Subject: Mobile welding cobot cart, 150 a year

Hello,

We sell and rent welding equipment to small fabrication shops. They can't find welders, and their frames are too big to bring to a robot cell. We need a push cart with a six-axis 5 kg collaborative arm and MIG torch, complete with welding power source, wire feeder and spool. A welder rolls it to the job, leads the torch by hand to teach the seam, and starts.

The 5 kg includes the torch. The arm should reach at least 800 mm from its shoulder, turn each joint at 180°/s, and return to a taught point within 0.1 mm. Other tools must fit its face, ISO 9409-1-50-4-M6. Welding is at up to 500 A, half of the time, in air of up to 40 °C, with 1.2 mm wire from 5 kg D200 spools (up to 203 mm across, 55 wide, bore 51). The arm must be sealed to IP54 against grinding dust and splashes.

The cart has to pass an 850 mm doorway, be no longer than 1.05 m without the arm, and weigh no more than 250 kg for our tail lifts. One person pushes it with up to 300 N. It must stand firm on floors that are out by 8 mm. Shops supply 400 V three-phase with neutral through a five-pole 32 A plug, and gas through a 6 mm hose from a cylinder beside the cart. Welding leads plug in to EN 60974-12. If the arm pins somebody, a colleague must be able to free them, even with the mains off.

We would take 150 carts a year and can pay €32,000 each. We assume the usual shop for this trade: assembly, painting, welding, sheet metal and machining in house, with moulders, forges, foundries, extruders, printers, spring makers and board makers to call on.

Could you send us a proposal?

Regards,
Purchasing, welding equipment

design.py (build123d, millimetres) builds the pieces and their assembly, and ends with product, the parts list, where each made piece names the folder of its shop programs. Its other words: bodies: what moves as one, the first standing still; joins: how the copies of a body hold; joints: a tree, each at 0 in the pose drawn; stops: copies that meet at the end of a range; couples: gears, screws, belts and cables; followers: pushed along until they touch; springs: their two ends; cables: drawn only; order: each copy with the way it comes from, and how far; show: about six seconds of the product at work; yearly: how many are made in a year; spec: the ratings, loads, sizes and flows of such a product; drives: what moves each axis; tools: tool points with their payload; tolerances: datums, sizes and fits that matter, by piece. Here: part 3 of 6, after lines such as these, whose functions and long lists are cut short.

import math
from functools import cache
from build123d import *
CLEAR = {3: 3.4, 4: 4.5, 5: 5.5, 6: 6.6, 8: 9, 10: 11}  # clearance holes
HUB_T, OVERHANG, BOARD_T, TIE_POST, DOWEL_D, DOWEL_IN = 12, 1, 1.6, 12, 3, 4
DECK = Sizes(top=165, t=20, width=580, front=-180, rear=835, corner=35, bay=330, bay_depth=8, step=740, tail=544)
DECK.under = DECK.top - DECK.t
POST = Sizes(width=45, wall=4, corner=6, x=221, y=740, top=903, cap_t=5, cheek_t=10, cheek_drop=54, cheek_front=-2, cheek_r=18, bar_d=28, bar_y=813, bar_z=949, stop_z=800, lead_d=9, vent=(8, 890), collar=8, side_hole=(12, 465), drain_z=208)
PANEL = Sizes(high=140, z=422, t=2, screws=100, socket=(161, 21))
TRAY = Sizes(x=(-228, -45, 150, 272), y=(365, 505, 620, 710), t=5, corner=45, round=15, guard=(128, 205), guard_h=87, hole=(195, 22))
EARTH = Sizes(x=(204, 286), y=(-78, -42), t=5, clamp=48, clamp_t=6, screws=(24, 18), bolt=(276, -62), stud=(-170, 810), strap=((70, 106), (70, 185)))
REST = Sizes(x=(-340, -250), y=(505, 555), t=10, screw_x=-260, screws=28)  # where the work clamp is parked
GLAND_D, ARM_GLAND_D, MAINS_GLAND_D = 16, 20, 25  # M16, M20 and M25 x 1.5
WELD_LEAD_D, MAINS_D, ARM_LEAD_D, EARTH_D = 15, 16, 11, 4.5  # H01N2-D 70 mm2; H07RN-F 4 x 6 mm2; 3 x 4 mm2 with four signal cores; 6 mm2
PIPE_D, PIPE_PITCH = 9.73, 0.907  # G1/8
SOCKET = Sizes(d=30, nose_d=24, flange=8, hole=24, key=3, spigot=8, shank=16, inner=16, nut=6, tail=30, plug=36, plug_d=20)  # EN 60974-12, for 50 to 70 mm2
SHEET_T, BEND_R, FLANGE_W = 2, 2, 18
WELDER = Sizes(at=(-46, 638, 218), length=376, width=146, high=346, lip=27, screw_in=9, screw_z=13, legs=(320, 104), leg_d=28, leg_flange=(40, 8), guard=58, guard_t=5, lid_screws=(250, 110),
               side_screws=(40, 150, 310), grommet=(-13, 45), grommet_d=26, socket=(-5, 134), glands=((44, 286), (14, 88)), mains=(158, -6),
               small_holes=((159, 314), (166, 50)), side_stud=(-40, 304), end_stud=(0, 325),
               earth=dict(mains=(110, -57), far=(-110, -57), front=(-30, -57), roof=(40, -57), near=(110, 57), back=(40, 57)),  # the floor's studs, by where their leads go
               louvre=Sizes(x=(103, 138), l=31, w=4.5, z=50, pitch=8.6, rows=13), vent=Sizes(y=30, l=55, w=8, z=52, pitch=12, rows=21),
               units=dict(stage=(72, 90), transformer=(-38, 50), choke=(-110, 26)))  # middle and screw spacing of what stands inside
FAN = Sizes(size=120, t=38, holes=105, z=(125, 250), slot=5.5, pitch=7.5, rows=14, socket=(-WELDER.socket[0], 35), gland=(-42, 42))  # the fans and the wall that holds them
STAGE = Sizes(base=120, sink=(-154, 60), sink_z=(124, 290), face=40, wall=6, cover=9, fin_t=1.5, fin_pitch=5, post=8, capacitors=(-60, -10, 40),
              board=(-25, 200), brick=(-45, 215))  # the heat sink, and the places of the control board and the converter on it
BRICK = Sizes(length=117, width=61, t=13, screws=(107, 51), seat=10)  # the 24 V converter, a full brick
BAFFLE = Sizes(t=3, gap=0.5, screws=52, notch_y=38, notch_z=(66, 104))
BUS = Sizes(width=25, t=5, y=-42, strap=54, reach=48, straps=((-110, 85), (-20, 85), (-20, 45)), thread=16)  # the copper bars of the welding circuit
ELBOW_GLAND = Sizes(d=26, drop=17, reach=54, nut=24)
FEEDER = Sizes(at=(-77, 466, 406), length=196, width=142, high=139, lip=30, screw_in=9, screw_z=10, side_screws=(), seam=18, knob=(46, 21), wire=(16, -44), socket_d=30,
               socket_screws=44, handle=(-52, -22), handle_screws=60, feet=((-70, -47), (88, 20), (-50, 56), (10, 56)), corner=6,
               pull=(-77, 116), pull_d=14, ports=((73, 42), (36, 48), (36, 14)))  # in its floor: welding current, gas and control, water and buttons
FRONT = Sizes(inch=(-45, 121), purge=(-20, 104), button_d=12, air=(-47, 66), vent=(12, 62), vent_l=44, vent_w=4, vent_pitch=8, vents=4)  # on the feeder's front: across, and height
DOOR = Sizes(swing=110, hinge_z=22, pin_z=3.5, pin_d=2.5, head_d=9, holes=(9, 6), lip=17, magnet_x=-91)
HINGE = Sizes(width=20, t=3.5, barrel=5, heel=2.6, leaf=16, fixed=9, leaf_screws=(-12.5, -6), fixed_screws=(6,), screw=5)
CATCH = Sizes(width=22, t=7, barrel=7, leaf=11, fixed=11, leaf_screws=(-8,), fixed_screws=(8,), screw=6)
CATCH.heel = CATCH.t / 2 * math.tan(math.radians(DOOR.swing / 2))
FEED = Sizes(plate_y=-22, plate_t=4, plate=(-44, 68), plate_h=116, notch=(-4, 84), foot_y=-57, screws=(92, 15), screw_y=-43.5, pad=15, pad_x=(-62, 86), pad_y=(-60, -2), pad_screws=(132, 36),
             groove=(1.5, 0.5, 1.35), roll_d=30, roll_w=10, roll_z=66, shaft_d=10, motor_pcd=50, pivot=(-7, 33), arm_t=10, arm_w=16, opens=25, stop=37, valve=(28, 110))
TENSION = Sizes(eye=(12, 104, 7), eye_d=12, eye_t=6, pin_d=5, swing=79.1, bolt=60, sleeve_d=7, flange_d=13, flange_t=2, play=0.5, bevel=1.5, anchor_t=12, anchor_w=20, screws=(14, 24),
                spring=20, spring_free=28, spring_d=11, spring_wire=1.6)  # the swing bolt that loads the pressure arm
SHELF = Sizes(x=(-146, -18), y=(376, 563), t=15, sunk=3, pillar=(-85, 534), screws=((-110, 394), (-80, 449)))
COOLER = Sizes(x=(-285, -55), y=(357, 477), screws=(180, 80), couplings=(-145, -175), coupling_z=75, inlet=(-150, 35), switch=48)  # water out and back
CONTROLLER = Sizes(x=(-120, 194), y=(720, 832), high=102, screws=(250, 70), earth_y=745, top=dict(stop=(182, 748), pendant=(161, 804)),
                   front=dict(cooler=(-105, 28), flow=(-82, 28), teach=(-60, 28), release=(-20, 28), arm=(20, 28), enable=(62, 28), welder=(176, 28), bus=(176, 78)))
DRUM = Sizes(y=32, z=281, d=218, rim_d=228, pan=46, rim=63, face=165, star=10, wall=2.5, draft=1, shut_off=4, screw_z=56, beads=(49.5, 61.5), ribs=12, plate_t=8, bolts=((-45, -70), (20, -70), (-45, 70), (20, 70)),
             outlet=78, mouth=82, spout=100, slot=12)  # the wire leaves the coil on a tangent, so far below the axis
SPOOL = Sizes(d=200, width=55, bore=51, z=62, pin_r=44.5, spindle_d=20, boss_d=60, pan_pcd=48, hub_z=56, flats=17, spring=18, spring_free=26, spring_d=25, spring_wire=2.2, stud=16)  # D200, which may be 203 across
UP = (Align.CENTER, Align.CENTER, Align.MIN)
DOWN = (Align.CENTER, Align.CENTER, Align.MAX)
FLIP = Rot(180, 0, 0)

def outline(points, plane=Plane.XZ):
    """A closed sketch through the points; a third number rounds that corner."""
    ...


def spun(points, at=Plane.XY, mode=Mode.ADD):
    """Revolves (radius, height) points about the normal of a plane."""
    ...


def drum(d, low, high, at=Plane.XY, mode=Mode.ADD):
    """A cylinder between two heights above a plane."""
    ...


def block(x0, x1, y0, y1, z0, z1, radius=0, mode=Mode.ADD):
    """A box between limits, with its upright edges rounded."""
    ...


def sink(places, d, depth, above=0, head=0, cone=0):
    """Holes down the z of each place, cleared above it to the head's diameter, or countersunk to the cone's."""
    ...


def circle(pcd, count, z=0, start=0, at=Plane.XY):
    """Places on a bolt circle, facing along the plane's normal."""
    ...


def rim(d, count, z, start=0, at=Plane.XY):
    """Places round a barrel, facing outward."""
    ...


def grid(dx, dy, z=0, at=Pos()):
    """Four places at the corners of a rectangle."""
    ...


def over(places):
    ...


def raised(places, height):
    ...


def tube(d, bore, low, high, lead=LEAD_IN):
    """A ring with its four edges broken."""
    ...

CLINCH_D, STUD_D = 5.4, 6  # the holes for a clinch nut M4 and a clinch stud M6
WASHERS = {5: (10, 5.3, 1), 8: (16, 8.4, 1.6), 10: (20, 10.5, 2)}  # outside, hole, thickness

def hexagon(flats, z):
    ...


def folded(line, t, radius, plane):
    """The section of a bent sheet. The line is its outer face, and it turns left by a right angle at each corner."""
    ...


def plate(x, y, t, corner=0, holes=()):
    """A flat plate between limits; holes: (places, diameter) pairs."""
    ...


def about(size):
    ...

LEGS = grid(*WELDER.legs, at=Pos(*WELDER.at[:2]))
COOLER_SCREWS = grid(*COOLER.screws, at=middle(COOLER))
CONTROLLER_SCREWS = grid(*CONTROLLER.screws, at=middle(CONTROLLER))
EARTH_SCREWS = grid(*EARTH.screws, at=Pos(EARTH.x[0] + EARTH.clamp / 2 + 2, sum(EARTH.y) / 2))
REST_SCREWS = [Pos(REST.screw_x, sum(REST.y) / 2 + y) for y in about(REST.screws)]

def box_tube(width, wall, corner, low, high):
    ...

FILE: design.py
# ---- handle
PANEL_SCREWS = [Pos(0, POST.width / 2, PANEL.z + side * PANEL.screws / 2) * Rot(-90, 0, 0) for side in (-1, 1)]
STOP_SCREWS = [Pos(-POST.width / 2, 8, POST.stop_z + z) * Rot(0, -90, 0) for z in (-10, 10)]
STOP_LID = Pos(48, 8, -5) * Rot(0, 101, 0)
STOP_AXIS = Pos(27, 8, 20) * Rot(0, 10, 0)


STOP_LEAD = Pos(-POST.width / 2, 8, POST.stop_z) * Rot(0, -90, 0)


def make_post(stop=False):
    with BuildPart() as post:
        box_tube(POST.width, POST.wall, POST.corner, DECK.top, POST.top)
        sink(PANEL_SCREWS, 4, POST.wall)
        sink([Pos(POST.width / 2, *POST.vent) * Rot(0, 90, 0)], CLEAR[4], POST.width)  # lets the air out while the cap is welded on
        if stop:
            sink(STOP_SCREWS, CLEAR[4], POST.width)
            sink([STOP_LEAD], POST.lead_d, POST.width)
            sink([Pos(POST.width / 2, *POST.side_hole) * Rot(0, 90, 0), Pos(0, -POST.width / 2, POST.drain_z) * Rot(90, 0, 0)], CLEAR[4], POST.wall)
    return post.part


def make_post_cap():
    return plate(about(POST.width), about(POST.width), POST.cap_t, POST.corner)


CHEEK_CONE, BAR_HALF = 18, POST.x - POST.width / 2


def make_handle_cheek(left=False):
    """It lies on the post's cap and runs down its back; x runs back from the post's middle and y up from the cap. The bar's screw lies flush in its outer face."""
    p, back = POST, POST.width / 2
    bar = Vector(p.bar_y - p.y, p.bar_z - p.top - p.cap_t)

    def tangent(foot, side):
        way = foot - bar
        return bar + way.normalized().rotate(Axis.Z, side * math.degrees(math.acos(p.cheek_r / way.length))) * p.cheek_r

    toe, heel = Vector(p.cheek_front, 3), Vector(back + 3, -p.cheek_drop)
    with BuildPart() as cheek:
        with BuildSketch():
            with Locations(bar):
                Circle(p.cheek_r)
            Polygon(toe, (toe.X, 0), (back, 0), (back, heel.Y), heel, tangent(heel, 1), tangent(toe, -1), align=None)
            with Locations((back, 0)):  # clears the cap's edge
                Circle(1.5, mode=Mode.SUBTRACT)
        extrude(amount=p.cheek_t)
        sink([Pos(bar) * FLIP if left else Pos(bar.X, bar.Y, p.cheek_t)], CLEAR[8], p.cheek_t, cone=CHEEK_CONE)
    return cheek.part


def make_handle_bar():
    with BuildPart() as bar:
        drum(POST.bar_d, -BAR_HALF, BAR_HALF)
        sink([Pos(0, 0, BAR_HALF), FLIP * Pos(0, 0, BAR_HALF)], 8, 22)
    return bar.part


def make_handle_collar():
    return tube(POST.bar_d + 5, POST.bar_d + 0.3, 0, POST.collar)


def make_handle_panel():
    return plate(about(2 * POST.x + POST.width - 10), about(PANEL.high), PANEL.t, 4, [(grid(2 * POST.x, PANEL.screws), CLEAR[4]), ([Pos(*PANEL.socket)], GLAND_D + 0.4)])


def make_stop_box():
    with BuildPart() as box:
        extrude(outline([(0, -18), (44, -26, 3), (52, 15.6, 3), (0, 24.8)], Plane.XZ.offset(-8)), 22, both=True)
        for side in (-1, 1):  # the lid's facets
            with Locations(STOP_LID * Pos(0, side * 22) * Rot(-side * 50, 0, 0) * Pos(0, 0, -3.5)):
                Box(60, 30, 10, align=UP, mode=Mode.SUBTRACT)
        sink([Pos(0, 8, z) * Rot(0, -90, 0) for z in (-10, 10)], 4, 12)
        sink(grid(30, 24, at=STOP_LID), 6, 2, above=2)  # the lid's screws
        with Locations(*grid(30, 24, -2, STOP_LID)):
            Cylinder(2.3, 1.5, align=UP)
    return box.part


def make_stop_collar():
    with BuildPart() as collar:
        spun([(7.2, 0), (18, 0), (18, 10, 2), (7.2, 10)])
    return collar.part


def make_stop_button():
    with BuildPart() as button:
        spun([(0, 4.1), (7, 4.1), (7, 14), (11, 14), (11, 26), (14, 27), (14, 34, 3), (0, 35)])
    return button.part


def make_gland(d=GLAND_D, blind=False):
    """Its rubber insert, which grips the leads, is left out"""
    with BuildPart() as gland:
        drum(d, -8, 0)
        extrude(hexagon(d + 4, 0), 5)
        spun([(0, 5), (d / 2 + 1.5, 5), (d / 2 + 1.5, 20, 5), (0, 20)])
        drum(0.75 * d, -8, 17 if blind else 20, mode=Mode.SUBTRACT)
    return gland.part


ELBOW_OUTLET = Plane((0, 0, ELBOW_GLAND.drop), x_dir=(0, 1, 0), z_dir=(1, 0, 0))


def make_elbow_gland():
    """Hangs under the welder's floor, and takes the mains lead from its end."""
    g, bore = ELBOW_GLAND, MAINS_D + 3
    with BuildPart() as gland:
        drum(MAINS_GLAND_D, -10, 0)
        spun([(0, 0), (g.d / 2 + 3, 0), (g.d / 2 + 3, 2), (g.d / 2, 2), (g.d / 2, g.drop + g.d / 2, 6), (0, g.drop + g.d / 2)])
        spun([(0, 0), (g.d / 2 - 2, 0), (g.d / 2 - 2, g.reach - g.nut), (g.d / 2, g.reach - g.nut), (g.d / 2, g.reach, 4), (0, g.reach)], ELBOW_OUTLET)
        extrude(ELBOW_OUTLET.location * hexagon(g.d + 1, g.reach - g.nut), 8)
        drum(bore, -10, g.drop + bore / 2, mode=Mode.SUBTRACT)
        drum(bore - 1, 0, g.reach, ELBOW_OUTLET, Mode.SUBTRACT)
    return gland.part


def make_pendant_socket():
    with BuildPart() as socket:
        spun([(0, -10), (GLAND_D / 2, -10), (GLAND_D / 2, 0), (11, 0), (11, 3), (8, 3), (8, 12, 1), (6, 12), (6, 5), (0, 5)])
    return socket.part


CLAMP_JAW, CLAMP_SCREW, CLAMP_SCREW_X = 53, 72, 10  # its mouth, and its screw's length and place


def make_clamp_rest():
    """Keeps the parked work clamp off the earthed deck"""
    return plate(REST.x, REST.y, REST.t, 6, [(REST_SCREWS, CLEAR[6])])


def make_work_clamp():
    """Ends the return lead. It is screwed to the work, and parked on its rest"""
    low = -CLAMP_JAW
    with BuildPart() as clamp:
        extrude(outline([(26, 0), (26, 12, 3), (-15, 12, 6), (-15, low - 14, 6), (22, low - 14, 3), (22, low), (-1, low), (-1, 0)]), 11, both=True)
        drum(WELD_LEAD_D + 4, 0, 36, Plane((12, 0, 19), x_dir=(1, 0, 0), z_dir=(0, 1, 0)))
        sink([Pos(CLAMP_SCREW_X, 0, low)], 10, 14)
    return clamp.part


def make_work_clamp_screw():
    with BuildPart() as screw:
        drum(10, -CLAMP_SCREW, 0)
        drum(6, -25, 25, Plane((0, 0, 6 - CLAMP_SCREW), x_dir=(1, 0, 0), z_dir=(0, 1, 0)))
    return screw.part


def make_earth_terminal():
    """Ends one earth lead on the deck, the pedestal or a panel of the welder's case"""
    with BuildPart() as terminal:
        block(-6, 6, -9, 6, 0, 1, 3)
        drum(6, 7, 18, Plane((0, 0, 3), x_dir=(1, 0, 0), z_dir=(0, -1, 0)))
        sink([Pos(0, 0, 1)], 6.4, 1)
    return terminal.part


def make_gland_nut(d=GLAND_D, high=4):
    with BuildPart() as nut:
        extrude(hexagon(d + 5, 0), high)
        Hole(d / 2)
    return nut.part


def make_earth_bar():
    """For the earth leads of jigs and tables: an eye goes under its bolt, flat braids under its clamp. No welding current passes it."""
    return plate(EARTH.x, EARTH.y, EARTH.t, 3, [(EARTH_SCREWS, CLEAR[6]), ([Pos(*EARTH.bolt)], CLEAR[8])])


def make_earth_clamp():
    return plate((EARTH.x[0], EARTH.x[0] + EARTH.clamp), EARTH.y, EARTH.clamp_t, 3, [(EARTH_SCREWS, CLEAR[6])])


def make_tray():
    """It is notched for the cooler, and for the leads to the controller."""
    t, x, y = TRAY, TRAY.x, TRAY.y
    corners = [(x[3], y[2]), (x[2], y[2]), (x[2], y[3]), (x[0], y[3]), (x[0], y[1]), (x[1], y[1]), (x[1], y[0])]
    with BuildPart() as tray:
        extrude(outline([(x[3], y[0], t.corner)] + [(*corner, t.round) for corner in corners], Plane.XY), t.t, dir=(0, 0, 1))
        sink(raised(LEGS + [Pos(*SHELF.pillar)], t.t), CLEAR[8], t.t)
        front = t.y[0] - 2 * t.t - 8
        extrude(folded([(front, t.guard_h), (front, 0), (t.y[0] + 1, 0)], t.t, t.t, Plane.YZ.offset(t.guard[0])), t.guard[1] - t.guard[0], dir=(1, 0, 0))
        sink([Pos(t.hole[0], front, t.hole[1]) * Rot(90, 0, 0)], 6, t.t)
    return tray.part


# ================================================================ welder and feeder
def case_screws(case, z, inset=0):
    """Four screws through the long sides of a case, near its ends."""
    return [Pos(end * (case.length / 2 - case.screw_in - inset), side * case.width / 2, z) * Rot(-90 * side, 0, 0) for end in (-1, 1) for side in (-1, 1)]


def case_pan(case):
    w = case.width / 2
    extrude(folded([(-w, case.lip), (-w, 0), (w, 0), (w, case.lip)], SHEET_T, BEND_R, Plane.YZ), case.length / 2, both=True)
    sink(case_screws(case, case.screw_z), CLEAR[4], SHEET_T)


def end_screws(case):
    """On the outer faces of an end wall's flanges."""
    return [place * Pos(0, 0, -SHEET_T) for z in (case.screw_z, case.high - case.screw_z, *case.side_screws) for place in case_screws(case, z)[2:]]


def case_end(case):
    """An end wall, whose two flanges take the screws of pans and sides."""
    x, w, low = case.length / 2, case.width / 2 - SHEET_T, SHEET_T + BEND_R
    extrude(folded([(x - FLANGE_W, -w), (x, -w), (x, w), (x - FLANGE_W, w)], SHEET_T, BEND_R, Plane.XY.offset(low)), case.high - 2 * low, dir=(0, 0, 1))
    sink(end_screws(case), CLINCH_D, SHEET_T)


def slots(centres, length, width, plane):
    with BuildSketch(plane) as sketch:
        with Locations(*centres):
            SlotOverall(length, width)
    extrude(sketch.sketch, SHEET_T, both=True, mode=Mode.SUBTRACT)


WELDER_END = Plane.YZ.offset(WELDER.length / 2)
FANS = [WELDER_END.location * Pos(0, z) for z in FAN.z]
FAN_SCREWS = [place for fan in FANS for place in grid(FAN.holes, FAN.holes, at=fan)]
PLUS_SOCKET, RETURN_SOCKET, FEEDER_GLAND, *END_GLANDS = (WELDER_END.location * Pos(*at) for at in (WELDER.socket, FAN.socket, FAN.gland, *WELDER.glands))
MAINS_GLAND = Pos(*WELDER.mains) * FLIP
END_STUD = WELDER_END.location * Pos(*WELDER.end_stud) * FLIP * Rot(0, 0, 90)  # studs point into the case
PAN_STUDS = {name: Pos(*at) * Rot(0, 0, -90 if name == "far" else 90) for name, at in WELDER.earth.items()}  # one for each earth lead
UNIT_SCREWS = {name: [Pos(x + side * span / 2, 0) for side in (-1, 1)] for name, (x, span) in WELDER.units.items()}
BOARD_POSTS = grid(136, 100, at=Pos(STAGE.board[0], STAGE.face, STAGE.board[1]) * Rot(-90, 0, 0))
BOARD_SCREWS = [place * Pos(0, 0, STAGE.post + BOARD_T) for place in BOARD_POSTS]
BRICK_SEAT = Pos(STAGE.brick[0], -STAGE.face, STAGE.brick[1]) * Rot(90, 0, 0)
BRICK_SCREWS = grid(*BRICK.screws)
BAFFLE_SEAT = Plane((STAGE.sink[0], 0, 0), x_dir=(0, -1, 0), z_dir=(-1, 0, 0)).location
BAFFLE_SCREWS = [Pos(x, z) for x in about(BAFFLE.screws) for z in (STAGE.sink_z[0] + STAGE.cover / 2, STAGE.sink_z[1] - STAGE.cover / 2)]
STRAPS = [Pos(x, BUS.y, z) * Rot(90, 0, 0) for x, z in BUS.straps]  # the transformer's centre tap to the choke, and its two ends to the diodes
STRAP_HOLES = [Pos(x, 0) for x in (0, BUS.strap)]

BAR_X = WELDER.length / 2 - SOCKET.tail - BUS.reach
PADS = [strap * hole for strap in STRAPS for hole in STRAP_HOLES] + [Pos(x, BUS.y, z) * Rot(90, 0, 0) for x, z in ((BAR_X, WELDER.socket[1]), (-BAR_X, FAN.socket[1]))]
GUARD_INSET = 38


def make_welder_pan():
    """Floor and roof alike; the lid covers the holes that only the floor needs."""
    with BuildPart() as pan:
        case_pan(WELDER)
        sink(case_screws(WELDER, WELDER.screw_z, GUARD_INSET), CLINCH_D, SHEET_T)
        sink(grid(*WELDER.legs, SHEET_T), CLEAR[8], SHEET_T)
        sink(grid(*WELDER.lid_screws, SHEET_T), CLINCH_D, SHEET_T)
        sink([MAINS_GLAND], MAINS_GLAND_D + 0.4, SHEET_T)
        sink(over(PAN_STUDS.values()), CLEAR[6], SHEET_T)
        sink([Pos(0, 0, SHEET_T) * place for places in UNIT_SCREWS.values() for place in places], CLEAR[6], SHEET_T)
    return pan.part


def socket_section(at, play=0):
    """A welding socket's spigot, with the nose that keeps it from turning."""
    with BuildSketch(Plane(at)) as section:
        Circle((SOCKET.hole - play) / 2)
        with Locations((0, SOCKET.hole / 2)):
            Rectangle(SOCKET.key - play, SOCKET.key - play)
    return section.sketch


def make_welder_end():
    """The air comes in here; the louvres are plain slots"""
    w, v = WELDER, WELDER.vent
    rows = [(side * v.y, v.z + k * v.pitch) for side in (-1, 1) for k in range(v.rows)]
    fittings = [(*w.socket, SOCKET.d / 2)] + [(*at, GLAND_D / 2 + 3) for at in w.glands]
    with BuildPart() as end:
        case_end(w)
        slots([(y, z) for y, z in rows if not any(abs(z - fz) < r + v.w / 2 and abs(y - fy) < r + v.l / 2 for fy, fz, r in fittings)], v.l, v.w, WELDER_END)
        extrude(socket_section(PLUS_SOCKET), -SHEET_T, mode=Mode.SUBTRACT)
        sink(END_GLANDS, GLAND_D + 0.4, SHEET_T)
        sink(over([END_STUD]), STUD_D, SHEET_T)
    return end.part


def make_fan_wall():
    """The welder's far end. It is open only over the two fans, by slots under the 6 that ISO 13857 allows 10 before the blades"""
    with BuildPart() as wall:
        case_end(WELDER)
        for k in range(FAN.rows // 2):
            rise = (k + 0.5) * FAN.pitch
            length = round(math.sqrt((FAN.size / 2 - 2) ** 2 - rise ** 2)) - 2
            slots([(y, z + dz) for y in about(length + 3) for z in FAN.z for dz in (-rise, rise)], length, FAN.slot, WELDER_END)
        extrude(socket_section(RETURN_SOCKET), -SHEET_T, mode=Mode.SUBTRACT)
        sink([FEEDER_GLAND], GLAND_D + 0.4, SHEET_T)
        sink(FAN_SCREWS, CLEAR[4], SHEET_T)
        sink(over([END_STUD]), STUD_D, SHEET_T)
    return wall.part


def make_welder_side():
    """On both sides its louvres lie ahead of the heat sink's outlet. They are plain slots"""
    w, v = WELDER, WELDER.louvre
    screws = [Pos(end * (w.length / 2 - w.screw_in), z) for end in (-1, 1) for z in w.side_screws]
    holes = [(screws, CLEAR[4]), ([Pos(*w.grommet)], w.grommet_d), ([Pos(*w.side_stud)], STUD_D), ([Pos(*at) for at in w.small_holes], 3)]
    with BuildPart() as side:
        add(plate(about(w.length), (w.lip + 0.5, w.high - w.lip - 0.5), SHEET_T, 1, holes))
        slots([(x, v.z + k * v.pitch) for x in v.x for k in range(v.rows)], v.l, v.w, Plane.XY)
    return side.part


LID_STUD = Pos(0, 0, SHEET_T) * Rot(0, 180, 0) * PAN_STUDS["far"] * Rot(0, 0, 180)  # it passes through the roof, and its nut bonds both


def make_welder_lid():
    """It lies between the handles' corners, 0.5 clear of each."""
    return plate(about(WELDER.length - 0.4), about(WELDER.width - 1), SHEET_T, 2, [(grid(*WELDER.lid_screws), CLEAR[4]), ([LID_STUD], STUD_D)])


def guard_corner(side, low, high):
    x, y, t = WELDER.length / 2, WELDER.width / 2, WELDER.guard_t
    corner = [(x - WELDER.guard + t, y), (x + 0.3, y), (x + 0.3, y - 22), (x + t, y - 22, 2), (x + t, y + t, 6), (x - WELDER.guard + t, y + t, 2)]
    extrude(outline([(p[0], side * p[1], *p[2:]) for p in corner], Plane.XY.offset(low)), high - low, dir=(0, 0, 1))
    sink([case_screws(WELDER, 0, inset)[2 + (side > 0)] * Pos(0, 0, t - 2.5) for inset in (0, GUARD_INSET)], CLEAR[4], t, above=3, head=8.2)


def make_corner_guard():
    with BuildPart() as guard:
        guard_corner(1, -14, 14)
    return guard.part


def make_welder_handle():
    """Two corner guards and the bar between them."""
    x, y, top = WELDER.length / 2, WELDER.width / 2, WELDER.screw_z + SHEET_T + 0.3
    with BuildPart() as handle:
        for side in (-1, 1):
            guard_corner(side, -12, top)
            block(x - WELDER.guard + WELDER.guard_t, x + WELDER.guard_t, side * (y - 12), side * (y + WELDER.guard_t), top, top + 4, 5)
            sink([Pos(x - WELDER.screw_in - GUARD_INSET, side * (y - 5), top + 4)], 3, 2)
        bar = Plane((x + 8.8, 0, top - 2), x_dir=(1, 0, 0), z_dir=(0, 1, 0))
        drum(14, 10 - y, y - 10, bar)
        for start, end in ((y - 24, y - 10), (y - 34, y - 28), (8, y - 38), (0, 5)):  # collars, and the ribbed grip
            for side in (-1, 1):
                drum(17, side * start, side * end, bar)
    return handle.part


def make_welder_leg():
    high = WELDER.at[2] - DECK.top - TRAY.t
    with BuildPart() as leg:
        drum(WELDER.leg_d, 0, high)
        drum(WELDER.leg_flange[0], high - WELDER.leg_flange[1], high)
        sink([Pos(0, 0, high), FLIP], 8, 20)
    return leg.part


def make_grommet(hole, wall, lip, blind=False):
    r = hole / 2
    bore, barb = max(r - 3, 2.7), r + min(1.5, lip / 2)
    with BuildPart() as grommet:
        spun([(bore, -2), (barb, -2), (barb, 0), (r, 0), (r, wall), (r + lip, wall), (r + lip, wall + 4, lip / 2), (bore, wall + 4, lip / 3)])
        if blind:
            drum(hole, -2, 0)
    return grommet.part


def make_welding_socket():
    """The outer insulating shell. Its spigot passes through the sheet, which it keeps 4 clear of the contact."""
    with BuildPart() as shell:
        spun([(0, 0), (SOCKET.d / 2, 0), (SOCKET.d / 2, 2), (SOCKET.nose_d / 2, 3), (SOCKET.nose_d / 2, SOCKET.flange, 1), (0, SOCKET.flange)])
        extrude(socket_section(Pos(), 0.3), -SOCKET.spigot)
        drum(SOCKET.shank + 4, 3, SOCKET.flange, mode=Mode.SUBTRACT)
        Hole(SOCKET.shank / 2)
    return shell.part


SOCKET_TAIL = Pos(0, 0, -SOCKET.tail) * FLIP


def make_socket_contact():
    """Its tail is tapped for a bar or a lug."""
    with BuildPart() as contact:
        drum(SOCKET.shank, -SOCKET.tail, 3)
        drum(SOCKET.shank + 4, 3, SOCKET.flange)
        sink([SOCKET_TAIL], 10, BUS.thread)
    return contact.part


def make_socket_insulator():
    """The inner shell"""
    with BuildPart() as shell:
        add(tube(SOCKET.d, SOCKET.shank + 0.3, -SOCKET.inner, -SHEET_T))
        extrude(socket_section(Pos()), -SOCKET.spigot - 1, mode=Mode.SUBTRACT)
    return shell.part


def make_welding_plug():
    r, end = SOCKET.plug_d / 2, SOCKET.plug
    with BuildPart() as plug:
        spun([(0, SOCKET.flange), (r, SOCKET.flange), (r, 12), (r + 1.5, 12), (r + 1.5, 20), (r, 21), (r - 0.5, end - 6), (r + 1, end - 6), (r + 1, end, 2), (0, end)])
    return plug.part


def make_fan():
    """Both draw the air out, one above the other"""
    t = FAN.t
    with BuildPart() as fan:
        block(*about(FAN.size), *about(FAN.size), -t, 0, 6)
        drum(FAN.size - 4.4, -t, 0, mode=Mode.SUBTRACT)
        drum(54, -t, 0)
        with Locations(*circle(84, 5, -t / 2)):
            Box(34, 30, 1.5, rotation=(35, 0, 0))
        sink(grid(FAN.holes, FAN.holes), 4.3, t)
    return fan.part


def unit_feet(name):
    return over([Pos(x, 0) for x in about(WELDER.units[name][1])])


def unit_pads(name):
    """The pads for the copper bars that lie on one unit, in its own coordinates."""
    def owner(pad):
        return min(WELDER.units, key=lambda other: abs(WELDER.units[other][0] - pad.position.X))

    return [Pos(-WELDER.units[name][0], 0, -SHEET_T) * pad for pad in PADS if owner(pad) == name]


def unit_fixings(name):
    with Locations(*unit_pads(name)):
        Box(BUS.width - 1, BUS.width - 1, BUS.thread + 4, align=DOWN)
    sink(unit_pads(name), 8, BUS.thread)
    sink(unit_feet(name), 6, 10)


def make_power_stage():
    """Rectifier, transistor bridge and output diodes under a heat sink whose fins are closed to a tunnel; on it stand the link capacitors"""
    s, (low, high) = STAGE, STAGE.sink_z
    channels = round((high - low - 2 * s.cover) / s.fin_pitch)
    with BuildPart() as stage:
        block(*about(s.base), -s.face, s.face, 0, 12)
        block(*about(s.base), 4 - s.face, s.face - 4, 12, low, 4)
        block(*s.sink, -s.face, s.face, low, high)
        with Locations(*[(sum(s.sink) / 2, 0, (low + high + (2 * k + 1 - channels) * s.fin_pitch) / 2) for k in range(channels)]):
            Box(s.sink[1] - s.sink[0], 2 * (s.face - s.wall), s.fin_pitch - s.fin_t, mode=Mode.SUBTRACT)
        for x in s.capacitors:
            drum(38, high, high + 45, Plane((x, 0, 0)))
        sink(BOARD_POSTS, 3, 5)
        sink([BRICK_SEAT * place for place in BRICK_SCREWS], 3, s.wall + 1)
        sink([BAFFLE_SEAT * place for place in BAFFLE_SCREWS], 4, 9)
        unit_fixings("stage")
    return stage.part


def make_baffle():
    """Shuts the case round the heat sink's outlet, so that the fans draw through the fins. Its two notches pass a strap, the leads and the air for the coils"""
    b, (low, high) = BAFFLE, STAGE.sink_z
    w, top, c = WELDER.width / 2 - SHEET_T - b.gap, WELDER.high - 2 * SHEET_T - b.gap, BEND_R + b.gap
    start, end = (z - SHEET_T for z in b.notch_z)
    half = [(w - c, b.gap), (w, b.gap + c), (w, start), (b.notch_y, start, 3), (b.notch_y, end, 3), (w, end), (w, top - c), (w - c, top)]
    with BuildPart() as baffle:
        extrude(outline(half + [(-p[0], *p[1:]) for p in reversed(half)], Plane.XY), b.t, dir=(0, 0, 1))
        block(*about(2 * (STAGE.face - STAGE.wall)), low + STAGE.cover, high - STAGE.cover, 0, b.t, 1, Mode.SUBTRACT)
        sink(raised(BAFFLE_SCREWS, b.t), CLEAR[4], b.t)
    return baffle.part


def make_bus_strap():
    return plate((-BUS.width / 2, BUS.strap + BUS.width / 2), about(BUS.width), BUS.t, 3, [(STRAP_HOLES, CLEAR[8])])


def make_socket_bar():
    """From a welding socket's tail round the corner to the stage or the choke"""
    half, corner = BUS.width / 2, WELDER.socket[0] - BUS.y + BUS.t
    with BuildPart() as bar:
        extrude(folded([(-half, 0), (corner, 0), (corner, BUS.reach + half)], BUS.t, BUS.t, Plane.XZ), half, both=True)
        sink([Pos(0, 0, BUS.t)], CLEAR[10], BUS.t)
        sink([Pos(corner, 0, BUS.reach) * Rot(0, 90, 0)], CLEAR[8], BUS.t)
    return bar.part


def make_converter():
    """Its base plate lies on the heat sink"""
    with BuildPart() as brick:
        block(*about(BRICK.length), *about(BRICK.width), 0, BRICK.t, 2)
        sink(raised(BRICK_SCREWS, BRICK.seat), CLEAR[3], BRICK.seat, above=BRICK.t, head=6.5)
    return brick.part


def make_control_board():
    face, middle_x = STAGE.face + STAGE.post + BOARD_T, STAGE.board[0]
    with BuildPart() as board:
        block(middle_x - 75, middle_x + 75, face - BOARD_T, face, 130, 300)
        for x, z, size in ((-35, 250, 22), (30, 240, 14), (-20, 170, 30), (45, 160, 18)):
            block(middle_x + x - size / 2, middle_x + x + size / 2, face, face + size / 3, z, z + size)
        sink(BOARD_SCREWS, 3.2, BOARD_T)
    return board.part


def make_coil(name, length, high):
    """A transformer or a choke: a winding on a core with a foot"""
    with BuildPart() as coil:
        block(*about(length), -18, 18, 0, high, 3)
        block(-length / 2 + 10, length / 2 - 10, -38, 38, 18, high - 18, 10)
        unit_fixings(name)
    return coil.part


FEEDER_SIDE = Plane((0, -FEEDER.width / 2, 0), x_dir=(1, 0, 0), z_dir=(0, -1, 0))
FEEDER_FEET = [Pos(*foot) for foot in FEEDER.feet]
PAD_SCREWS = grid(*FEED.pad_screws, at=Pos(sum(FEED.pad_x) / 2, sum(FEED.pad_y) / 2))
OUTLET_SCREWS = [Pos(FEEDER.wire[0] + side * FEEDER.socket_screws / 2, FEEDER.wire[1]) for side in (-1, 1)]
HANDLE_SCREWS = [Pos(FEEDER.handle[0], FEEDER.handle[1] + side * FEEDER.handle_screws / 2) for side in (-1, 1)]
FEEDER_PORTS = [Pos(*port) for port in FEEDER.ports]


def panel_screws(way):
    """In a pan's lip, for the panel's knob."""
    return [FEEDER_SIDE.location * Pos(way * FEEDER.knob[0], FEEDER.knob[1])]


def make_feeder_pan(roof):
    """The roof lies upside down here, so its x runs the other way."""
    f, way = FEEDER, -1 if roof else 1
    if roof:
        holes = [(OUTLET_SCREWS, CLINCH_D), (HANDLE_SCREWS, CLEAR[4]), ([Pos(*f.wire)], f.socket_d)]
    else:
        holes = [(FEEDER_FEET + PAD_SCREWS, CLEAR[5]), (FEEDER_PORTS[1:], GLAND_D + 0.4), ([Pos(*f.wire)], 22)]
    with BuildPart() as pan:
        case_pan(f)
        block(-way * f.length / 2, way * (f.seam + CATCH.fixed + 2), -f.width / 2, SHEET_T - f.width / 2, DOOR.lip, f.lip, mode=Mode.SUBTRACT)
        sink(panel_screws(way), CLINCH_D, SHEET_T)
        for places, d in holes:
            sink([Pos(way * place.position.X, place.position.Y, SHEET_T) for place in places], d, SHEET_T)
        if not roof:
            extrude(socket_section(FEEDER_PORTS[0] * FLIP), -SHEET_T, mode=Mode.SUBTRACT)
    return pan.part


def make_feeder_end():
    with BuildPart() as end:
        case_end(FEEDER)
    return end.part


FEEDER_WALL = Plane.YZ.offset(FEEDER.length / 2)
FRONT_PLACE = Pos(FLANGE_W - FEEDER.length, 0)  # its flanges point forward, so that it lies back between the sides
INCH_BUTTON, PURGE_BUTTON, AIR_INLET = (FEEDER_WALL.location * Pos(*at, -SHEET_T) * FLIP for at in (FRONT.inch, FRONT.purge, FRONT.air))


def make_feeder_front():
    f = FRONT
    with BuildPart() as front:
        case_end(FEEDER)
        slots([(f.vent[0], f.vent[1] + k * f.vent_pitch) for k in range(f.vents)], f.vent_l, f.vent_w, FEEDER_WALL)
        sink([INCH_BUTTON, PURGE_BUTTON, AIR_INLET], f.button_d + 0.3, SHEET_T)
        sink(VALVE_SCREWS, CLEAR[4], SHEET_T)
    return front.part


def make_panel_button():
    """Its plunger, which moves 1.5, is drawn as one with it"""
    r = FRONT.button_d / 2
    with BuildPart() as button:
        spun([(0, -16), (r - 1, -16), (r - 1, -10), (r, -10), (r, 0), (r + 2.5, 0), (r + 2.5, 2), (r + 1, 4), (r - 0.5, 4), (r - 0.5, 6.5, 1.5), (0, 7)])
    return button.part


def make_air_coupling():
    """Takes shop air, which blows the spatter out of the nozzle; a check valve keeps the gas in."""
    r = FRONT.button_d / 2
    with BuildPart() as coupling:
        spun([(0, -16), (3, -16), (3, -10), (r, -10), (r, 4), (r + 1.5, 4), (r + 1.5, 13, 1), (4, 13), (4, 6), (0, 6)])
        extrude(hexagon(2 * r + 4, 0), 4)
    return coupling.part


def low_and_high(x, z, out=0):
    """A place near the foot of the feeder's side, and its twin near the top."""
    return [Pos(x, height, out) for height in (z, FEEDER.high - z)]


CORNER_X = FEEDER.length / 2 - FEEDER.screw_in
HINGES = dict(zip((CATCH, HINGE), low_and_high(FEEDER.seam, DOOR.hinge_z, SHEET_T + DOOR.pin_z)))


def leaf_screws(kind, fixed):
    """On the back of a leaf."""
    return over([Pos(x, 0, -DOOR.pin_z) for x in (kind.fixed_screws if fixed else kind.leaf_screws)])


def leaf_holes(fixed):
    return [place * screw for kind, place in HINGES.items() for screw in leaf_screws(kind, fixed)], CLEAR[3]


def make_feeder_back():
    return plate(about(FEEDER.length), (0, FEEDER.high), SHEET_T, FEEDER.corner, [(low_and_high(side * CORNER_X, FEEDER.screw_z), CLEAR[4]) for side in (-1, 1)])


def feeder_side(outer, seam, holes):
    """One half of the feeder's side, with its two outer corners rounded."""
    f = FEEDER
    with BuildPart() as half:
        extrude(outline([(seam, 0, 1), (outer, 0, f.corner), (outer, f.high, f.corner), (seam, f.high, 1)], Plane.XY), SHEET_T, dir=(0, 0, 1))
        for places, d in holes:
            sink([Pos(place.position.X, place.position.Y, SHEET_T) for place in places], d, SHEET_T)
    return half.part


def make_feeder_panel():
    f = FEEDER
    return feeder_side(f.length / 2, f.seam + 0.5, [(low_and_high(CORNER_X, f.screw_z) + low_and_high(*f.knob), CLEAR[4]), leaf_holes(fixed=True)])


def make_feeder_door():
    """It is pulled open by its finger hole, and bares the idler roll, the pressure arm and its knob. The heads of the case's screws stand free in its corners."""
    f = FEEDER
    holes = [(low_and_high(-CORNER_X, f.screw_z), DOOR.head_d), leaf_holes(fixed=False), (low_and_high(*DOOR.holes), 4), ([Pos(*f.pull)], f.pull_d)]
    return feeder_side(-f.length / 2, f.seam - 0.5, holes)


def make_thumb_screw(d, length, head_d):
    with BuildPart() as screw:
        spun([(0, -length), (d / 2, -length), (d / 2, 0), (head_d / 2 + 2, 0), (head_d / 2 + 2, 2), (head_d / 2, 3), (head_d / 2, 10, 2), (0, 10)])
    return screw.part


def make_hinge_leaf(kind, fixed):
    """A leaf of the hinge, or of the catch below it, which turns on the same line; y runs along the pin. The catch's heels meet when the door is wide open,
    and the sprung ball in its barrel, which clicks in there and when the door is shut, is left out"""
    half, side, low, high = kind.width / 2, 1 if fixed else -1, -DOOR.pin_z, kind.t - DOOR.pin_z
    with BuildPart() as leaf:
        block(side * kind.heel, side * (kind.fixed if fixed else kind.leaf), -half, half, low, high)
        fillet(leaf.edges().filter_by(Axis.Z).group_by(Axis.X)[-1 if fixed else 0], 2)
        for start, end in ((-half, -half / 3), (half / 3, half)) if fixed else (about(2 * half / 3 - 0.2),):
            block(0, side * kind.heel, start, end, low, high)
            drum(kind.barrel, -start, -end, Plane.XZ)
        drum(DOOR.pin_d + 0.1 * (not fixed), -half, half, Plane.XZ, Mode.ADD if fixed else Mode.SUBTRACT)
        sink(leaf_screws(kind, fixed), 3, min(kind.t, kind.screw))
    return leaf.part


def make_magnet():
    """Keeps the feeder's door shut"""
    with BuildPart() as magnet:
        drum(12, 0, SHEET_T)
        chamfer(magnet.edges().filter_by(GeomType.CIRCLE), 0.15)
    return magnet.part


def make_feeder_handle():
    half = FEEDER.handle_screws / 2
    with BuildPart() as handle:
        extrude(outline([(half + 7, 0), (half + 3, 16, 6), (-half - 3, 16, 6), (-half - 7, 0), (7 - half, 0), (9 - half, 10, 3), (half - 9, 10, 3), (half - 7, 0)], Plane.YZ), 7, both=True)
        sink(over([Pos(0, side * half) for side in (-1, 1)]), 4, 9)
    return handle.part


def make_torch_socket():
    """Its guide tube reaches down to the rolls."""
    with BuildPart() as socket:
        block(*about(FEEDER.socket_screws + 14), -18, 18, 0, 3, 6)
        drum(FEEDER.socket_d - 0.5, -21, 0)
        drum(5, FEED.roll_z + 17 - FEEDER.high, -21)
        sink([Pos(side * FEEDER.socket_screws / 2, 0, 3) for side in (-1, 1)], CLEAR[4], 3)
        Hole(1)
    return socket.part


# ---- the wire drive, in a plane whose x runs along the feeder, y up and z toward its door
FEED_PLANE = Plane((0, FEED.plate_y - FEED.plate_t, 0), x_dir=(1, 0, 0), z_dir=(0, -1, 0))
ROLL_MID = FEED.plate_y - FEED.plate_t - FEEDER.wire[1]
DRIVE_ROLL = Pos(FEEDER.wire[0] + FEED.roll_d / 2, FEED.roll_z)
IDLE_ROLL = Pos(FEEDER.wire[0] - FEED.roll_d / 2, FEED.roll_z)
PIVOT, EYE = Pos(*FEED.pivot), Pos(*TENSION.eye)
ARM_LIFT = WASHERS[8][2]  # the pressure arm runs on a washer
ARM_STOP = PIVOT * Rot(0, 0, FEED.opens) * Pos(-(FEED.arm_w + TENSION.pin_d) / 2, FEED.stop)
ROD = EYE * Rot(0, -90, 0)  # z runs along the swing bolt
CUP_FACE = TENSION.eye[0] - FEED.pivot[0] + FEED.arm_w / 2  # where its cup bears on the arm
SPRING_SEAT = CUP_FACE + TENSION.flange_t
MOTOR_SCREWS = circle(FEED.motor_pcd, 3)
ANCHOR_SCREWS = [Pos(TENSION.eye[0] + x, TENSION.eye[1]) for x in TENSION.screws]
FEED_FOOT = SHEET_T + FEED.pad  # the drive is at welding voltage, so it stands on a pad; no screw reaches from its plate to the case
PLATE_SCREWS = grid(*FEED.screws, at=Pos(sum(FEED.plate) / 2, FEED.screw_y))
VALVE = FEEDER_WALL.location * Pos(*FEED.valve, -SHEET_T) * Rot(0, 180, 0)  # on the case's front, away from the drive
VALVE_HOLES = [Pos(side * 9, 0) for side in (-1, 1)]
VALVE_SCREWS = [VALVE * hole for hole in VALVE_HOLES]


def make_wire_guide():
    """Takes the conduit from the spool, and leads the wire up to the rolls."""
    with BuildPart() as guide:
        extrude(hexagon(12, 0), -10)
        drum(8, 0, 12)
        drum(5, 12, FEED.roll_z - 17 - FEED_FOOT)
        Hole(1)
    return guide.part


def make_gas_solenoid():
    with BuildPart() as valve:
        block(-15, 15, -11, 11, -20, 0, 2)
        drum(22, -52, -20)
        drum(8, -24, 24, Plane((0, 0, -10), x_dir=(0, 1, 0), z_dir=(1, 0, 0)))
        sink(VALVE_HOLES, 4, 8)
    return valve.part


def make_feed_plate():
    t, (left, right), (notch_x, notch_z) = FEED.plate_t, FEED.plate, FEED.notch
    holes = [([DRIVE_ROLL], FEED.shaft_d + 6), ([DRIVE_ROLL * place for place in MOTOR_SCREWS], CLEAR[4]), ([PIVOT], 6), (ANCHOR_SCREWS, 4), ([ARM_STOP], TENSION.pin_d)]
    with BuildPart() as bracket:
        extrude(folded([(FEED.foot_y, FEED_FOOT), (FEED.plate_y, FEED_FOOT), (FEED.plate_y, FEED.plate_h)], t, t, Plane.YZ.offset(left)), right - left, dir=(1, 0, 0))
        sink(raised(PLATE_SCREWS, FEED_FOOT + t), CLEAR[5], t)
        for places, d in holes:
            sink([FEED_PLANE.location * place for place in places], d, t)
        sink([Pos(*FEEDER.wire, FEED_FOOT + t)], 8, t)
        extrude(outline([(notch_x, notch_z, 4), (notch_x, FEED.plate_h), (left, FEED.plate_h), (left, notch_z)], FEED_PLANE), t, dir=(0, 1, 0), mode=Mode.SUBTRACT)
    return bracket.part


def make_feed_pad():
    """Four screws hold the live plate from above, and four others, 20 from them, hold the pad from below."""
    return plate(FEED.pad_x, FEED.pad_y, FEED.pad, 3, [(PLATE_SCREWS + PAD_SCREWS, 5), ([Pos(*FEEDER.wire)], 16)])


def make_feed_motor():
    """Gear case and worm wheel are of nylon, and insulate the motor's can from plate and shaft."""
    with BuildPart() as motor:
        drum(54, -100, -31, Plane((0, -4, -30), x_dir=(0, 1, 0), z_dir=(1, 0, 0)))
        block(-31, 31, -31, 27, -42, 0, 8)
        sink(MOTOR_SCREWS, 4, 9)
        drum(FEED.shaft_d + 0.1, -20, 0, mode=Mode.SUBTRACT)
    return motor.part


def make_feed_shaft():
    end = FEED.plate_t + ROLL_MID + FEED.roll_w / 2
    with BuildPart() as shaft:
        drum(FEED.shaft_d - 0.02, -19.9, end)
        block(-5, 5, FEED.shaft_d / 2 - 1, 6, FEED.plate_t, end, mode=Mode.SUBTRACT)
    return shaft.part


ROLL_SCREW = Pos(0, FEED.shaft_d / 2 + 5, ROLL_MID - FEED.roll_w / 2 - 4.5) * Rot(-90, 0, 0)


def make_drive_roll():
    """Its groove of 40 degrees wedges 1.2 mm wire, which stands 0.3 proud."""
    r, low, high, bore = FEED.roll_d / 2, ROLL_MID - FEED.roll_w / 2, ROLL_MID + FEED.roll_w / 2, FEED.shaft_d / 2
    top, root, deep = FEED.groove
    with BuildPart() as roll:
        spun([(bore, low - 9), (bore + 5, low - 9), (bore + 5, low, 0.8), (r, low), (r, ROLL_MID - top / 2), (r - deep, ROLL_MID - root / 2), (r - deep, ROLL_MID + root / 2),
              (r, ROLL_MID + top / 2), (r, high), (bore, high)])
        sink([ROLL_SCREW], 4, 7)
    return roll.part


GROOVE_W, GROOVE_FLOOR = TENSION.sleeve_d + 1, TENSION.eye[2] - TENSION.sleeve_d / 2 - ARM_LIFT


def make_pressure_arm():
    """The swing bolt lies in the groove at its head, and comes in over the bevel. The spring's 92 N give 200 N at the roll."""
    (x, y), w, t, b, z = FEED.pivot, FEED.arm_w / 2, FEED.arm_t, TENSION.bevel, FEED.roll_z
    lobe, top = IDLE_ROLL.position.X + w, TENSION.eye[1] + TENSION.anchor_w / 2
    with BuildPart() as arm:
        extrude(outline([(x - w, y - w, 2), (x + w, y - w, 2), (x + w, z - 20, 10), (lobe, z - 6, 8), (lobe, z + 6, 8), (x + w, z + 20, 10), (x + w, top, 2), (x - w, top, 2)], Plane.XY), t, dir=(0, 0, 1))
        sink(raised([PIVOT], t), 8.05, t)
        sink(raised([IDLE_ROLL], t), 8, t)
        block(x - w, x + w, *(TENSION.eye[1] + side for side in about(GROOVE_W)), GROOVE_FLOOR, t, mode=Mode.SUBTRACT)
        extrude(outline([(x - w, t - b), (x - w + b, t), (x - w, t)]), top, dir=(0, 1, 0), mode=Mode.SUBTRACT)
    return arm.part


EYE_PIN = EYE * Rot(-90, 0, 0) * Pos(0, 0, -TENSION.anchor_w / 2)


def make_rod_anchor():
    """The fork in which the swing bolt turns."""
    t, (x, y, _) = TENSION, TENSION.eye
    with BuildPart() as anchor:
        add(plate((x - t.eye_d / 2 - 1, x + t.screws[1] + 6), (y - t.anchor_w / 2, y + t.anchor_w / 2), t.anchor_t, 2, [(ANCHOR_SCREWS, CLEAR[4])]))
        block(x - t.eye_d, x + t.eye_d / 2 + 1, *(y + side for side in about(t.sleeve_d + 0.4)), 0, t.anchor_t, 1, Mode.SUBTRACT)
        sink([EYE_PIN * FLIP], t.pin_d, t.anchor_w)
    return anchor.part


def make_swing_bolt():
    t = TENSION
    with BuildPart() as bolt:
        drum(t.eye_d, *about(t.eye_t), Plane.XZ)
        drum(5, 0, t.bolt)
        drum(t.pin_d + 0.05, *about(t.eye_t), Plane.XZ, Mode.SUBTRACT)
    return bolt.part


def make_pressure_cup():
    """Clicks past centre behind the pressure arm. When the bolt is swung out, its sleeve lands on the eye and keeps the spring as it was set."""
    t, bore = TENSION, 2.6
    end, sleeve, flange, spigot = t.eye_d / 2 + t.play, t.sleeve_d / 2, t.flange_d / 2, t.spring_d / 2 - t.spring_wire - 0.2
    with BuildPart() as cup:
        spun([(bore, end), (sleeve, end), (sleeve, CUP_FACE), (flange, CUP_FACE), (flange, SPRING_SEAT), (spigot, SPRING_SEAT), (spigot, SPRING_SEAT + 3), (bore, SPRING_SEAT + 3)])
    return cup.part


KNOB_H = 11.5  # DIN 466, M5


def make_knurled_nut():
    with BuildPart() as nut:
        drum(10, 0, KNOB_H)
        drum(20, KNOB_H - 5, KNOB_H)
        Hole(2.5)
    return nut.part


def make_pivot_screw():
    with BuildPart() as screw:
        spun([(0, -11), (3, -11), (3, 0), (4, 0), (4, 12), (6.5, 12), (6.5, 17.5), (0, 17.5)])
        extrude(hexagon(4, 17.5), -3, mode=Mode.SUBTRACT)
    return screw.part


def make_idler_stud():
    face, high = ARM_LIFT + FEED.arm_t, ROLL_MID + FEED.roll_w / 2
    with BuildPart() as stud:
        spun([(0, face - 9), (4, face - 9), (4, face), (8, face), (8, high - FEED.roll_w - 0.1), (6, high - FEED.roll_w - 0.1), (6, high + 0.1), (8, high + 0.1), (8, high + 2), (0, high + 2)])
    return stud.part


def make_idler_roll():
    return tube(FEED.roll_d, 12.1, ROLL_MID - FEED.roll_w / 2, ROLL_MID + FEED.roll_w / 2)


def make_spring(d, wire, length):
    return tube(d, d - 2 * wire, 0, length, 0)


FEEDER_PLACE = Pos(*FEEDER.at) * Rot(0, 0, 90)
SHELF_Z = FEEDER.at[2] - SHELF.t
SHELF_CONE = 13.5 + 2 * SHELF.sunk


def make_feeder_shelf():
    """Carries the feeder on the cooler and a pillar, and insulates it from them: the heads of their screws lie well below its face."""
    holes = [(FEEDER_FEET, 5), (PAD_SCREWS, 11), (FEEDER_PORTS[:1], SOCKET.d + 2), (FEEDER_PORTS[1:], 25), ([Pos(*FEEDER.wire)], 16)]
    with BuildPart() as shelf:
        add(plate(SHELF.x, SHELF.y, SHELF.t, 6, [([FEEDER_PLACE * place for place in places], d) for places, d in holes]))
        sink([Pos(*at, SHELF.t) for at in (*SHELF.screws, SHELF.pillar)], CLEAR[6], SHELF.t, cone=SHELF_CONE)
    return shelf.part


def make_feeder_pillar():
    high = SHELF_Z - DECK.top - TRAY.t
    with BuildPart() as pillar:
        drum(WELDER.leg_d, 0, high)
        sink([Pos(0, 0, high)], 6, 16)
        sink([FLIP], 8, 22)
    return pillar.part


RETURN_PORT = Plane((COOLER.couplings[1], COOLER.y[1] + 12, COOLER.coupling_z), x_dir=(1, 0, 0), z_dir=(0, 1, 0)).location


def make_cooler():
    """Pump, tank and radiator in one case."""
    high, (x0, x1), (y0, y1) = SHELF_Z - DECK.top, COOLER.x, COOLER.y
    with BuildPart() as cooler:
        block(x0, x1, y0, y1, 0, high, 8)
        with Locations(*[((x0 + x1) / 2, y, z) for y in (y0, y1) for z in range(106, 214, 12)]):  # grilles
            Box(x1 - x0 - 36, 6, 6, mode=Mode.SUBTRACT)
        drum(36, high, high + 14, Plane((x0 + 28, (y0 + y1) / 2, 0)))  # filler cap
        for x in COOLER.couplings:
            drum(14, 0, 12, Plane((x, y1, COOLER.coupling_z), x_dir=(1, 0, 0), z_dir=(0, 1, 0)))
        sink([RETURN_PORT], PIPE_D, 10)
        drum(18, 0, 14, Plane((COOLER.inlet[0], y1, COOLER.inlet[1]), x_dir=(1, 0, 0), z_dir=(0, 1, 0)))  # cord grip
        sink(over(COOLER_SCREWS), 6, 12)
        sink([Pos(*at, high) for at in SHELF.screws], 6, 12)
    return cooler.part


def make_flow_switch():
    """The water that comes back from the torch keeps its contact shut"""
    with BuildPart() as switch:
        drum(PIPE_D, -8, 0)
        extrude(hexagon(17, 0), 6)
        spun([(0, 6), (7.5, 6), (7.5, COOLER.switch - 12, 1), (5, COOLER.switch - 12), (5, COOLER.switch, 1), (0, COOLER.switch)])
        block(-5, 5, 4, 13, 10, 32, 1.5)  # the reed contact
    return switch.part


def make_controller():
    (x0, x1), (y0, y1) = CONTROLLER.x, CONTROLLER.y
    with BuildPart() as controller:
        block(x0, x1, y0, y1, 0, CONTROLLER.high, 6)
        with Locations(*[(x, (y0 + y1) / 2, CONTROLLER.high) for x in range(x0 + 30, 60, 14)]):  # cooling ribs
            Box(6, y1 - y0 - 40, 8, mode=Mode.SUBTRACT)
        for at in CONTROLLER.top.values():
            drum(16, 0, 10, Plane((*at, CONTROLLER.high)))
        for name, (x, z) in CONTROLLER.front.items():
            drum(28 if name == "welder" else 18, 0, 10, Plane((x, y0, z), x_dir=(1, 0, 0), z_dir=(0, -1, 0)))
        inlet = Plane((x0 + 60, y1, CONTROLLER.high / 2), x_dir=(1, 0, 0), z_dir=(0, 1, 0))  # mains inlet, IEC 60309, 32 A, five poles
        drum(70, 0, 14, inlet)
        drum(64, -20, 14, inlet, Mode.SUBTRACT)
        with Locations(*circle(30, 5, -21, at=inlet)):
            Cylinder(3.2, 30, align=UP)
        with Locations(inlet.location * Pos(120, 0)):  # main switch
            Box(48, 48, 5, align=UP)
            Box(10, 40, 14, align=UP)
        drum(10, 0, 6, Plane((x0, CONTROLLER.earth_y, 20), x_dir=(0, 1, 0), z_dir=(-1, 0, 0)))  # earth stud
        sink(over(CONTROLLER_SCREWS), 6, 12)
    return controller.part


# ================================================================ the spool drum
DRUM_BOLTS = [Pos(*bolt, DRUM.plate_t) for bolt in DRUM.bolts]
PAN_SCREWS = circle(SPOOL.pan_pcd, 3, DRUM.pan + 3, 90)
LID_SCREWS = rim(DRUM.rim_d, 3, DRUM.screw_z, 90)
SPOOL_MID, SPOOL_END = SPOOL.z + SPOOL.width / 2, SPOOL.z + SPOOL.width
CUP_SEAT = SPOOL_END + 5 + SPOOL.spring  # the hand nut draws the cup onto this shoulder, so the brake needs no setting
LID_SEAT = DRUM.d / 2 + 0.3
LID_INSERTS = over(rim(2 * (LID_SEAT - 11.6), 3, DRUM.screw_z, 90))
OUTLET = Plane((0, -DRUM.outlet, SPOOL_MID), x_dir=(0, 1, 0), z_dir=(1, 0, 0))

def make_drum_plate():
    return plate((-57, 32), (-82, 82), DRUM.plate_t, 12, [(DRUM_BOLTS, CLEAR[6]), ([Pos()], SPOOL.spindle_d + 0.3)])


def make_spindle():
    """Its flats keep the spool's retainer from turning"""
    r, boss, journal, end = (SPOOL.spindle_d - 0.1) / 2, SPOOL.boss_d / 2, CUP_SEAT, CUP_SEAT + SPOOL.stud
    with BuildPart() as spindle:
        spun([(0, 1), (r, 1), (r, DRUM.plate_t), (boss, DRUM.plate_t), (boss, DRUM.pan), (15, DRUM.pan), (15, SPOOL.hub_z - 2), (r, SPOOL.hub_z - 2),
              (r, journal - 1), (r - 1, journal), (5, journal), (5, end - 1), (4, end), (0, end)])
        for side in (-1, 1):
            block(side * SPOOL.flats / 2, side * boss, -r, r, SPOOL_END - 1, journal, mode=Mode.SUBTRACT)
        sink([place * Pos(0, 0, -3) for place in PAN_SCREWS], 4, 11)
    return spindle.part


def make_brake_washer():
    return tube(38, SPOOL.spindle_d + 0.3, SPOOL.hub_z - 2, SPOOL.hub_z, 0)


def make_spool_hub():
    r, bore, end = SPOOL.bore / 2 - 0.3, SPOOL.spindle_d / 2 + 0.15, SPOOL_END - 0.4
    with BuildPart() as hub:
        spun([(bore, SPOOL.hub_z), (34, SPOOL.hub_z), (34, SPOOL.z - 3), (52, SPOOL.z - 3), (52, SPOOL.z), (r, SPOOL.z), (r, SPOOL_END - 3), (r - 1, end),
              (r - 2.5, end), (r - 2.5, SPOOL.hub_z + 3), (bore + 2.5, SPOOL.hub_z + 3), (bore + 2.5, end), (bore, end)])
        with Locations(*circle(r + bore, 4, SPOOL.hub_z)):  # ribs
            Box(r - bore - 3, 2, end - SPOOL.hub_z, align=UP)
        drum(9, SPOOL.z, SPOOL.z + 10, Plane((SPOOL.pin_r, 0, 0)))
    return hub.part


def make_spool():
    r, low = SPOOL.d / 2, SPOOL.z
    with BuildPart() as spool:
        spun([(SPOOL.bore / 2, low), (r, low), (r, low + 4), (52, low + 4), (52, SPOOL_END - 4), (r, SPOOL_END - 4), (r, SPOOL_END), (SPOOL.bore / 2, SPOOL_END)])
        drum(10, low, low + 14, Plane((SPOOL.pin_r, 0, 0)), Mode.SUBTRACT)
    return spool.part


def make_wire_coil():
    return tube(SPOOL.d - 16, 104, SPOOL.z + 4, SPOOL_END - 4, 0)


def make_spool_retainer():
    with BuildPart() as retainer:
        with BuildSketch(Plane.XY.offset(SPOOL_END)):
            Circle(SPOOL.spindle_d / 2 + 0.2)
            Rectangle(SPOOL.flats + 0.4, SPOOL.spindle_d + 1, mode=Mode.INTERSECT)
        key = extrude(amount=5, mode=Mode.PRIVATE)
        drum(90, SPOOL_END, SPOOL_END + 5)
        add(key, mode=Mode.SUBTRACT)
    return retainer.part


def make_spring_cup():
    """Seats the brake's spring; its skirt stops the retainer if the spool is pushed outward"""
    r, skirt = SPOOL.spring_d / 2 + 0.5, 0.5 - SPOOL.spring
    with BuildPart() as cup:
        spun([(5.25, 0), (r, 0), (r, skirt), (r + 2.5, skirt), (r + 2.5, 2), (r + 2, 2.5), (5.25, 2.5)])
    return cup.part


def knurled_head(d, high, grooves):
    drum(d, 0, high)
    with Locations(*circle(d, grooves)):
        Box(0.7, 0.7, high, rotation=(0, 0, 45), align=UP, mode=Mode.SUBTRACT)


def make_spool_nut():
    with BuildPart() as nut:
        knurled_head(36, 8, 48)
        Hole(5)
    return nut.part


def make_lid_screw():
    with BuildPart() as screw:
        knurled_head(9, 4, 16)
        drum(3, -16, 0)
    return screw.part


def make_drum_pan():
    r, seat, half = DRUM.rim_d / 2, LID_SEAT, DRUM.slot / 2 + 5
    with BuildPart() as pan:
        block(DRUM.spout - 34, DRUM.spout, -DRUM.outlet - half, -DRUM.outlet + half, DRUM.pan, SPOOL_MID + 10, 3)  # the spout, which takes the conduit and covers the lid's slot
        drum(2 * seat, DRUM.pan, SPOOL_END, mode=Mode.SUBTRACT)
        spun([(0, DRUM.mouth - 16), (5.5, DRUM.mouth - 16), (2, DRUM.mouth), (3.2, DRUM.mouth), (3.2, DRUM.spout), (0, DRUM.spout)], OUTLET, Mode.SUBTRACT)
        spun([(16, DRUM.pan), (r, DRUM.pan, 2), (r, DRUM.rim, 1.5), (seat, DRUM.rim), (seat, DRUM.pan + 6), (seat - 3.1, DRUM.pan + 6), (seat - 3.1, DRUM.pan + 3), (16, DRUM.pan + 3)])
        for z in DRUM.beads:
            spun([(r - 1, z - 1), (r + 1, z - 0.5), (r + 1, z + 0.5), (r - 1, z + 1)])
        for place in circle(0, 3, 0, 90):  # lugs for the lid's screws, 2 clear of the spool
            with Locations(place * Pos(seat - 7.6, 0, DRUM.pan + 3)):
                Box(8, 10, SPOOL.z - DRUM.pan - 5, align=UP)
        block(seat - 1, seat + 1.2, -4, 4, DRUM.pan + 6, DRUM.rim, mode=Mode.SUBTRACT)  # clears the scar of the lid's gate
        sink(PAN_SCREWS, CLEAR[4], 3)
        sink(LID_SCREWS, CLEAR[3], 19)
        sink(LID_INSERTS, 4, 7)
    return pan.part


def star(tip, waist, tip_width, z):
    points = [(tip, -tip_width), (tip, tip_width), (waist * 0.82, waist * 0.58), (waist * 0.58, waist * 0.82)]
    turned = [Vector(p).rotate(Axis.Z, 45 + 90 * k) for k in range(4) for p in points]
    return outline([(p.X, p.Y) for p in turned], Plane.XY.offset(z))
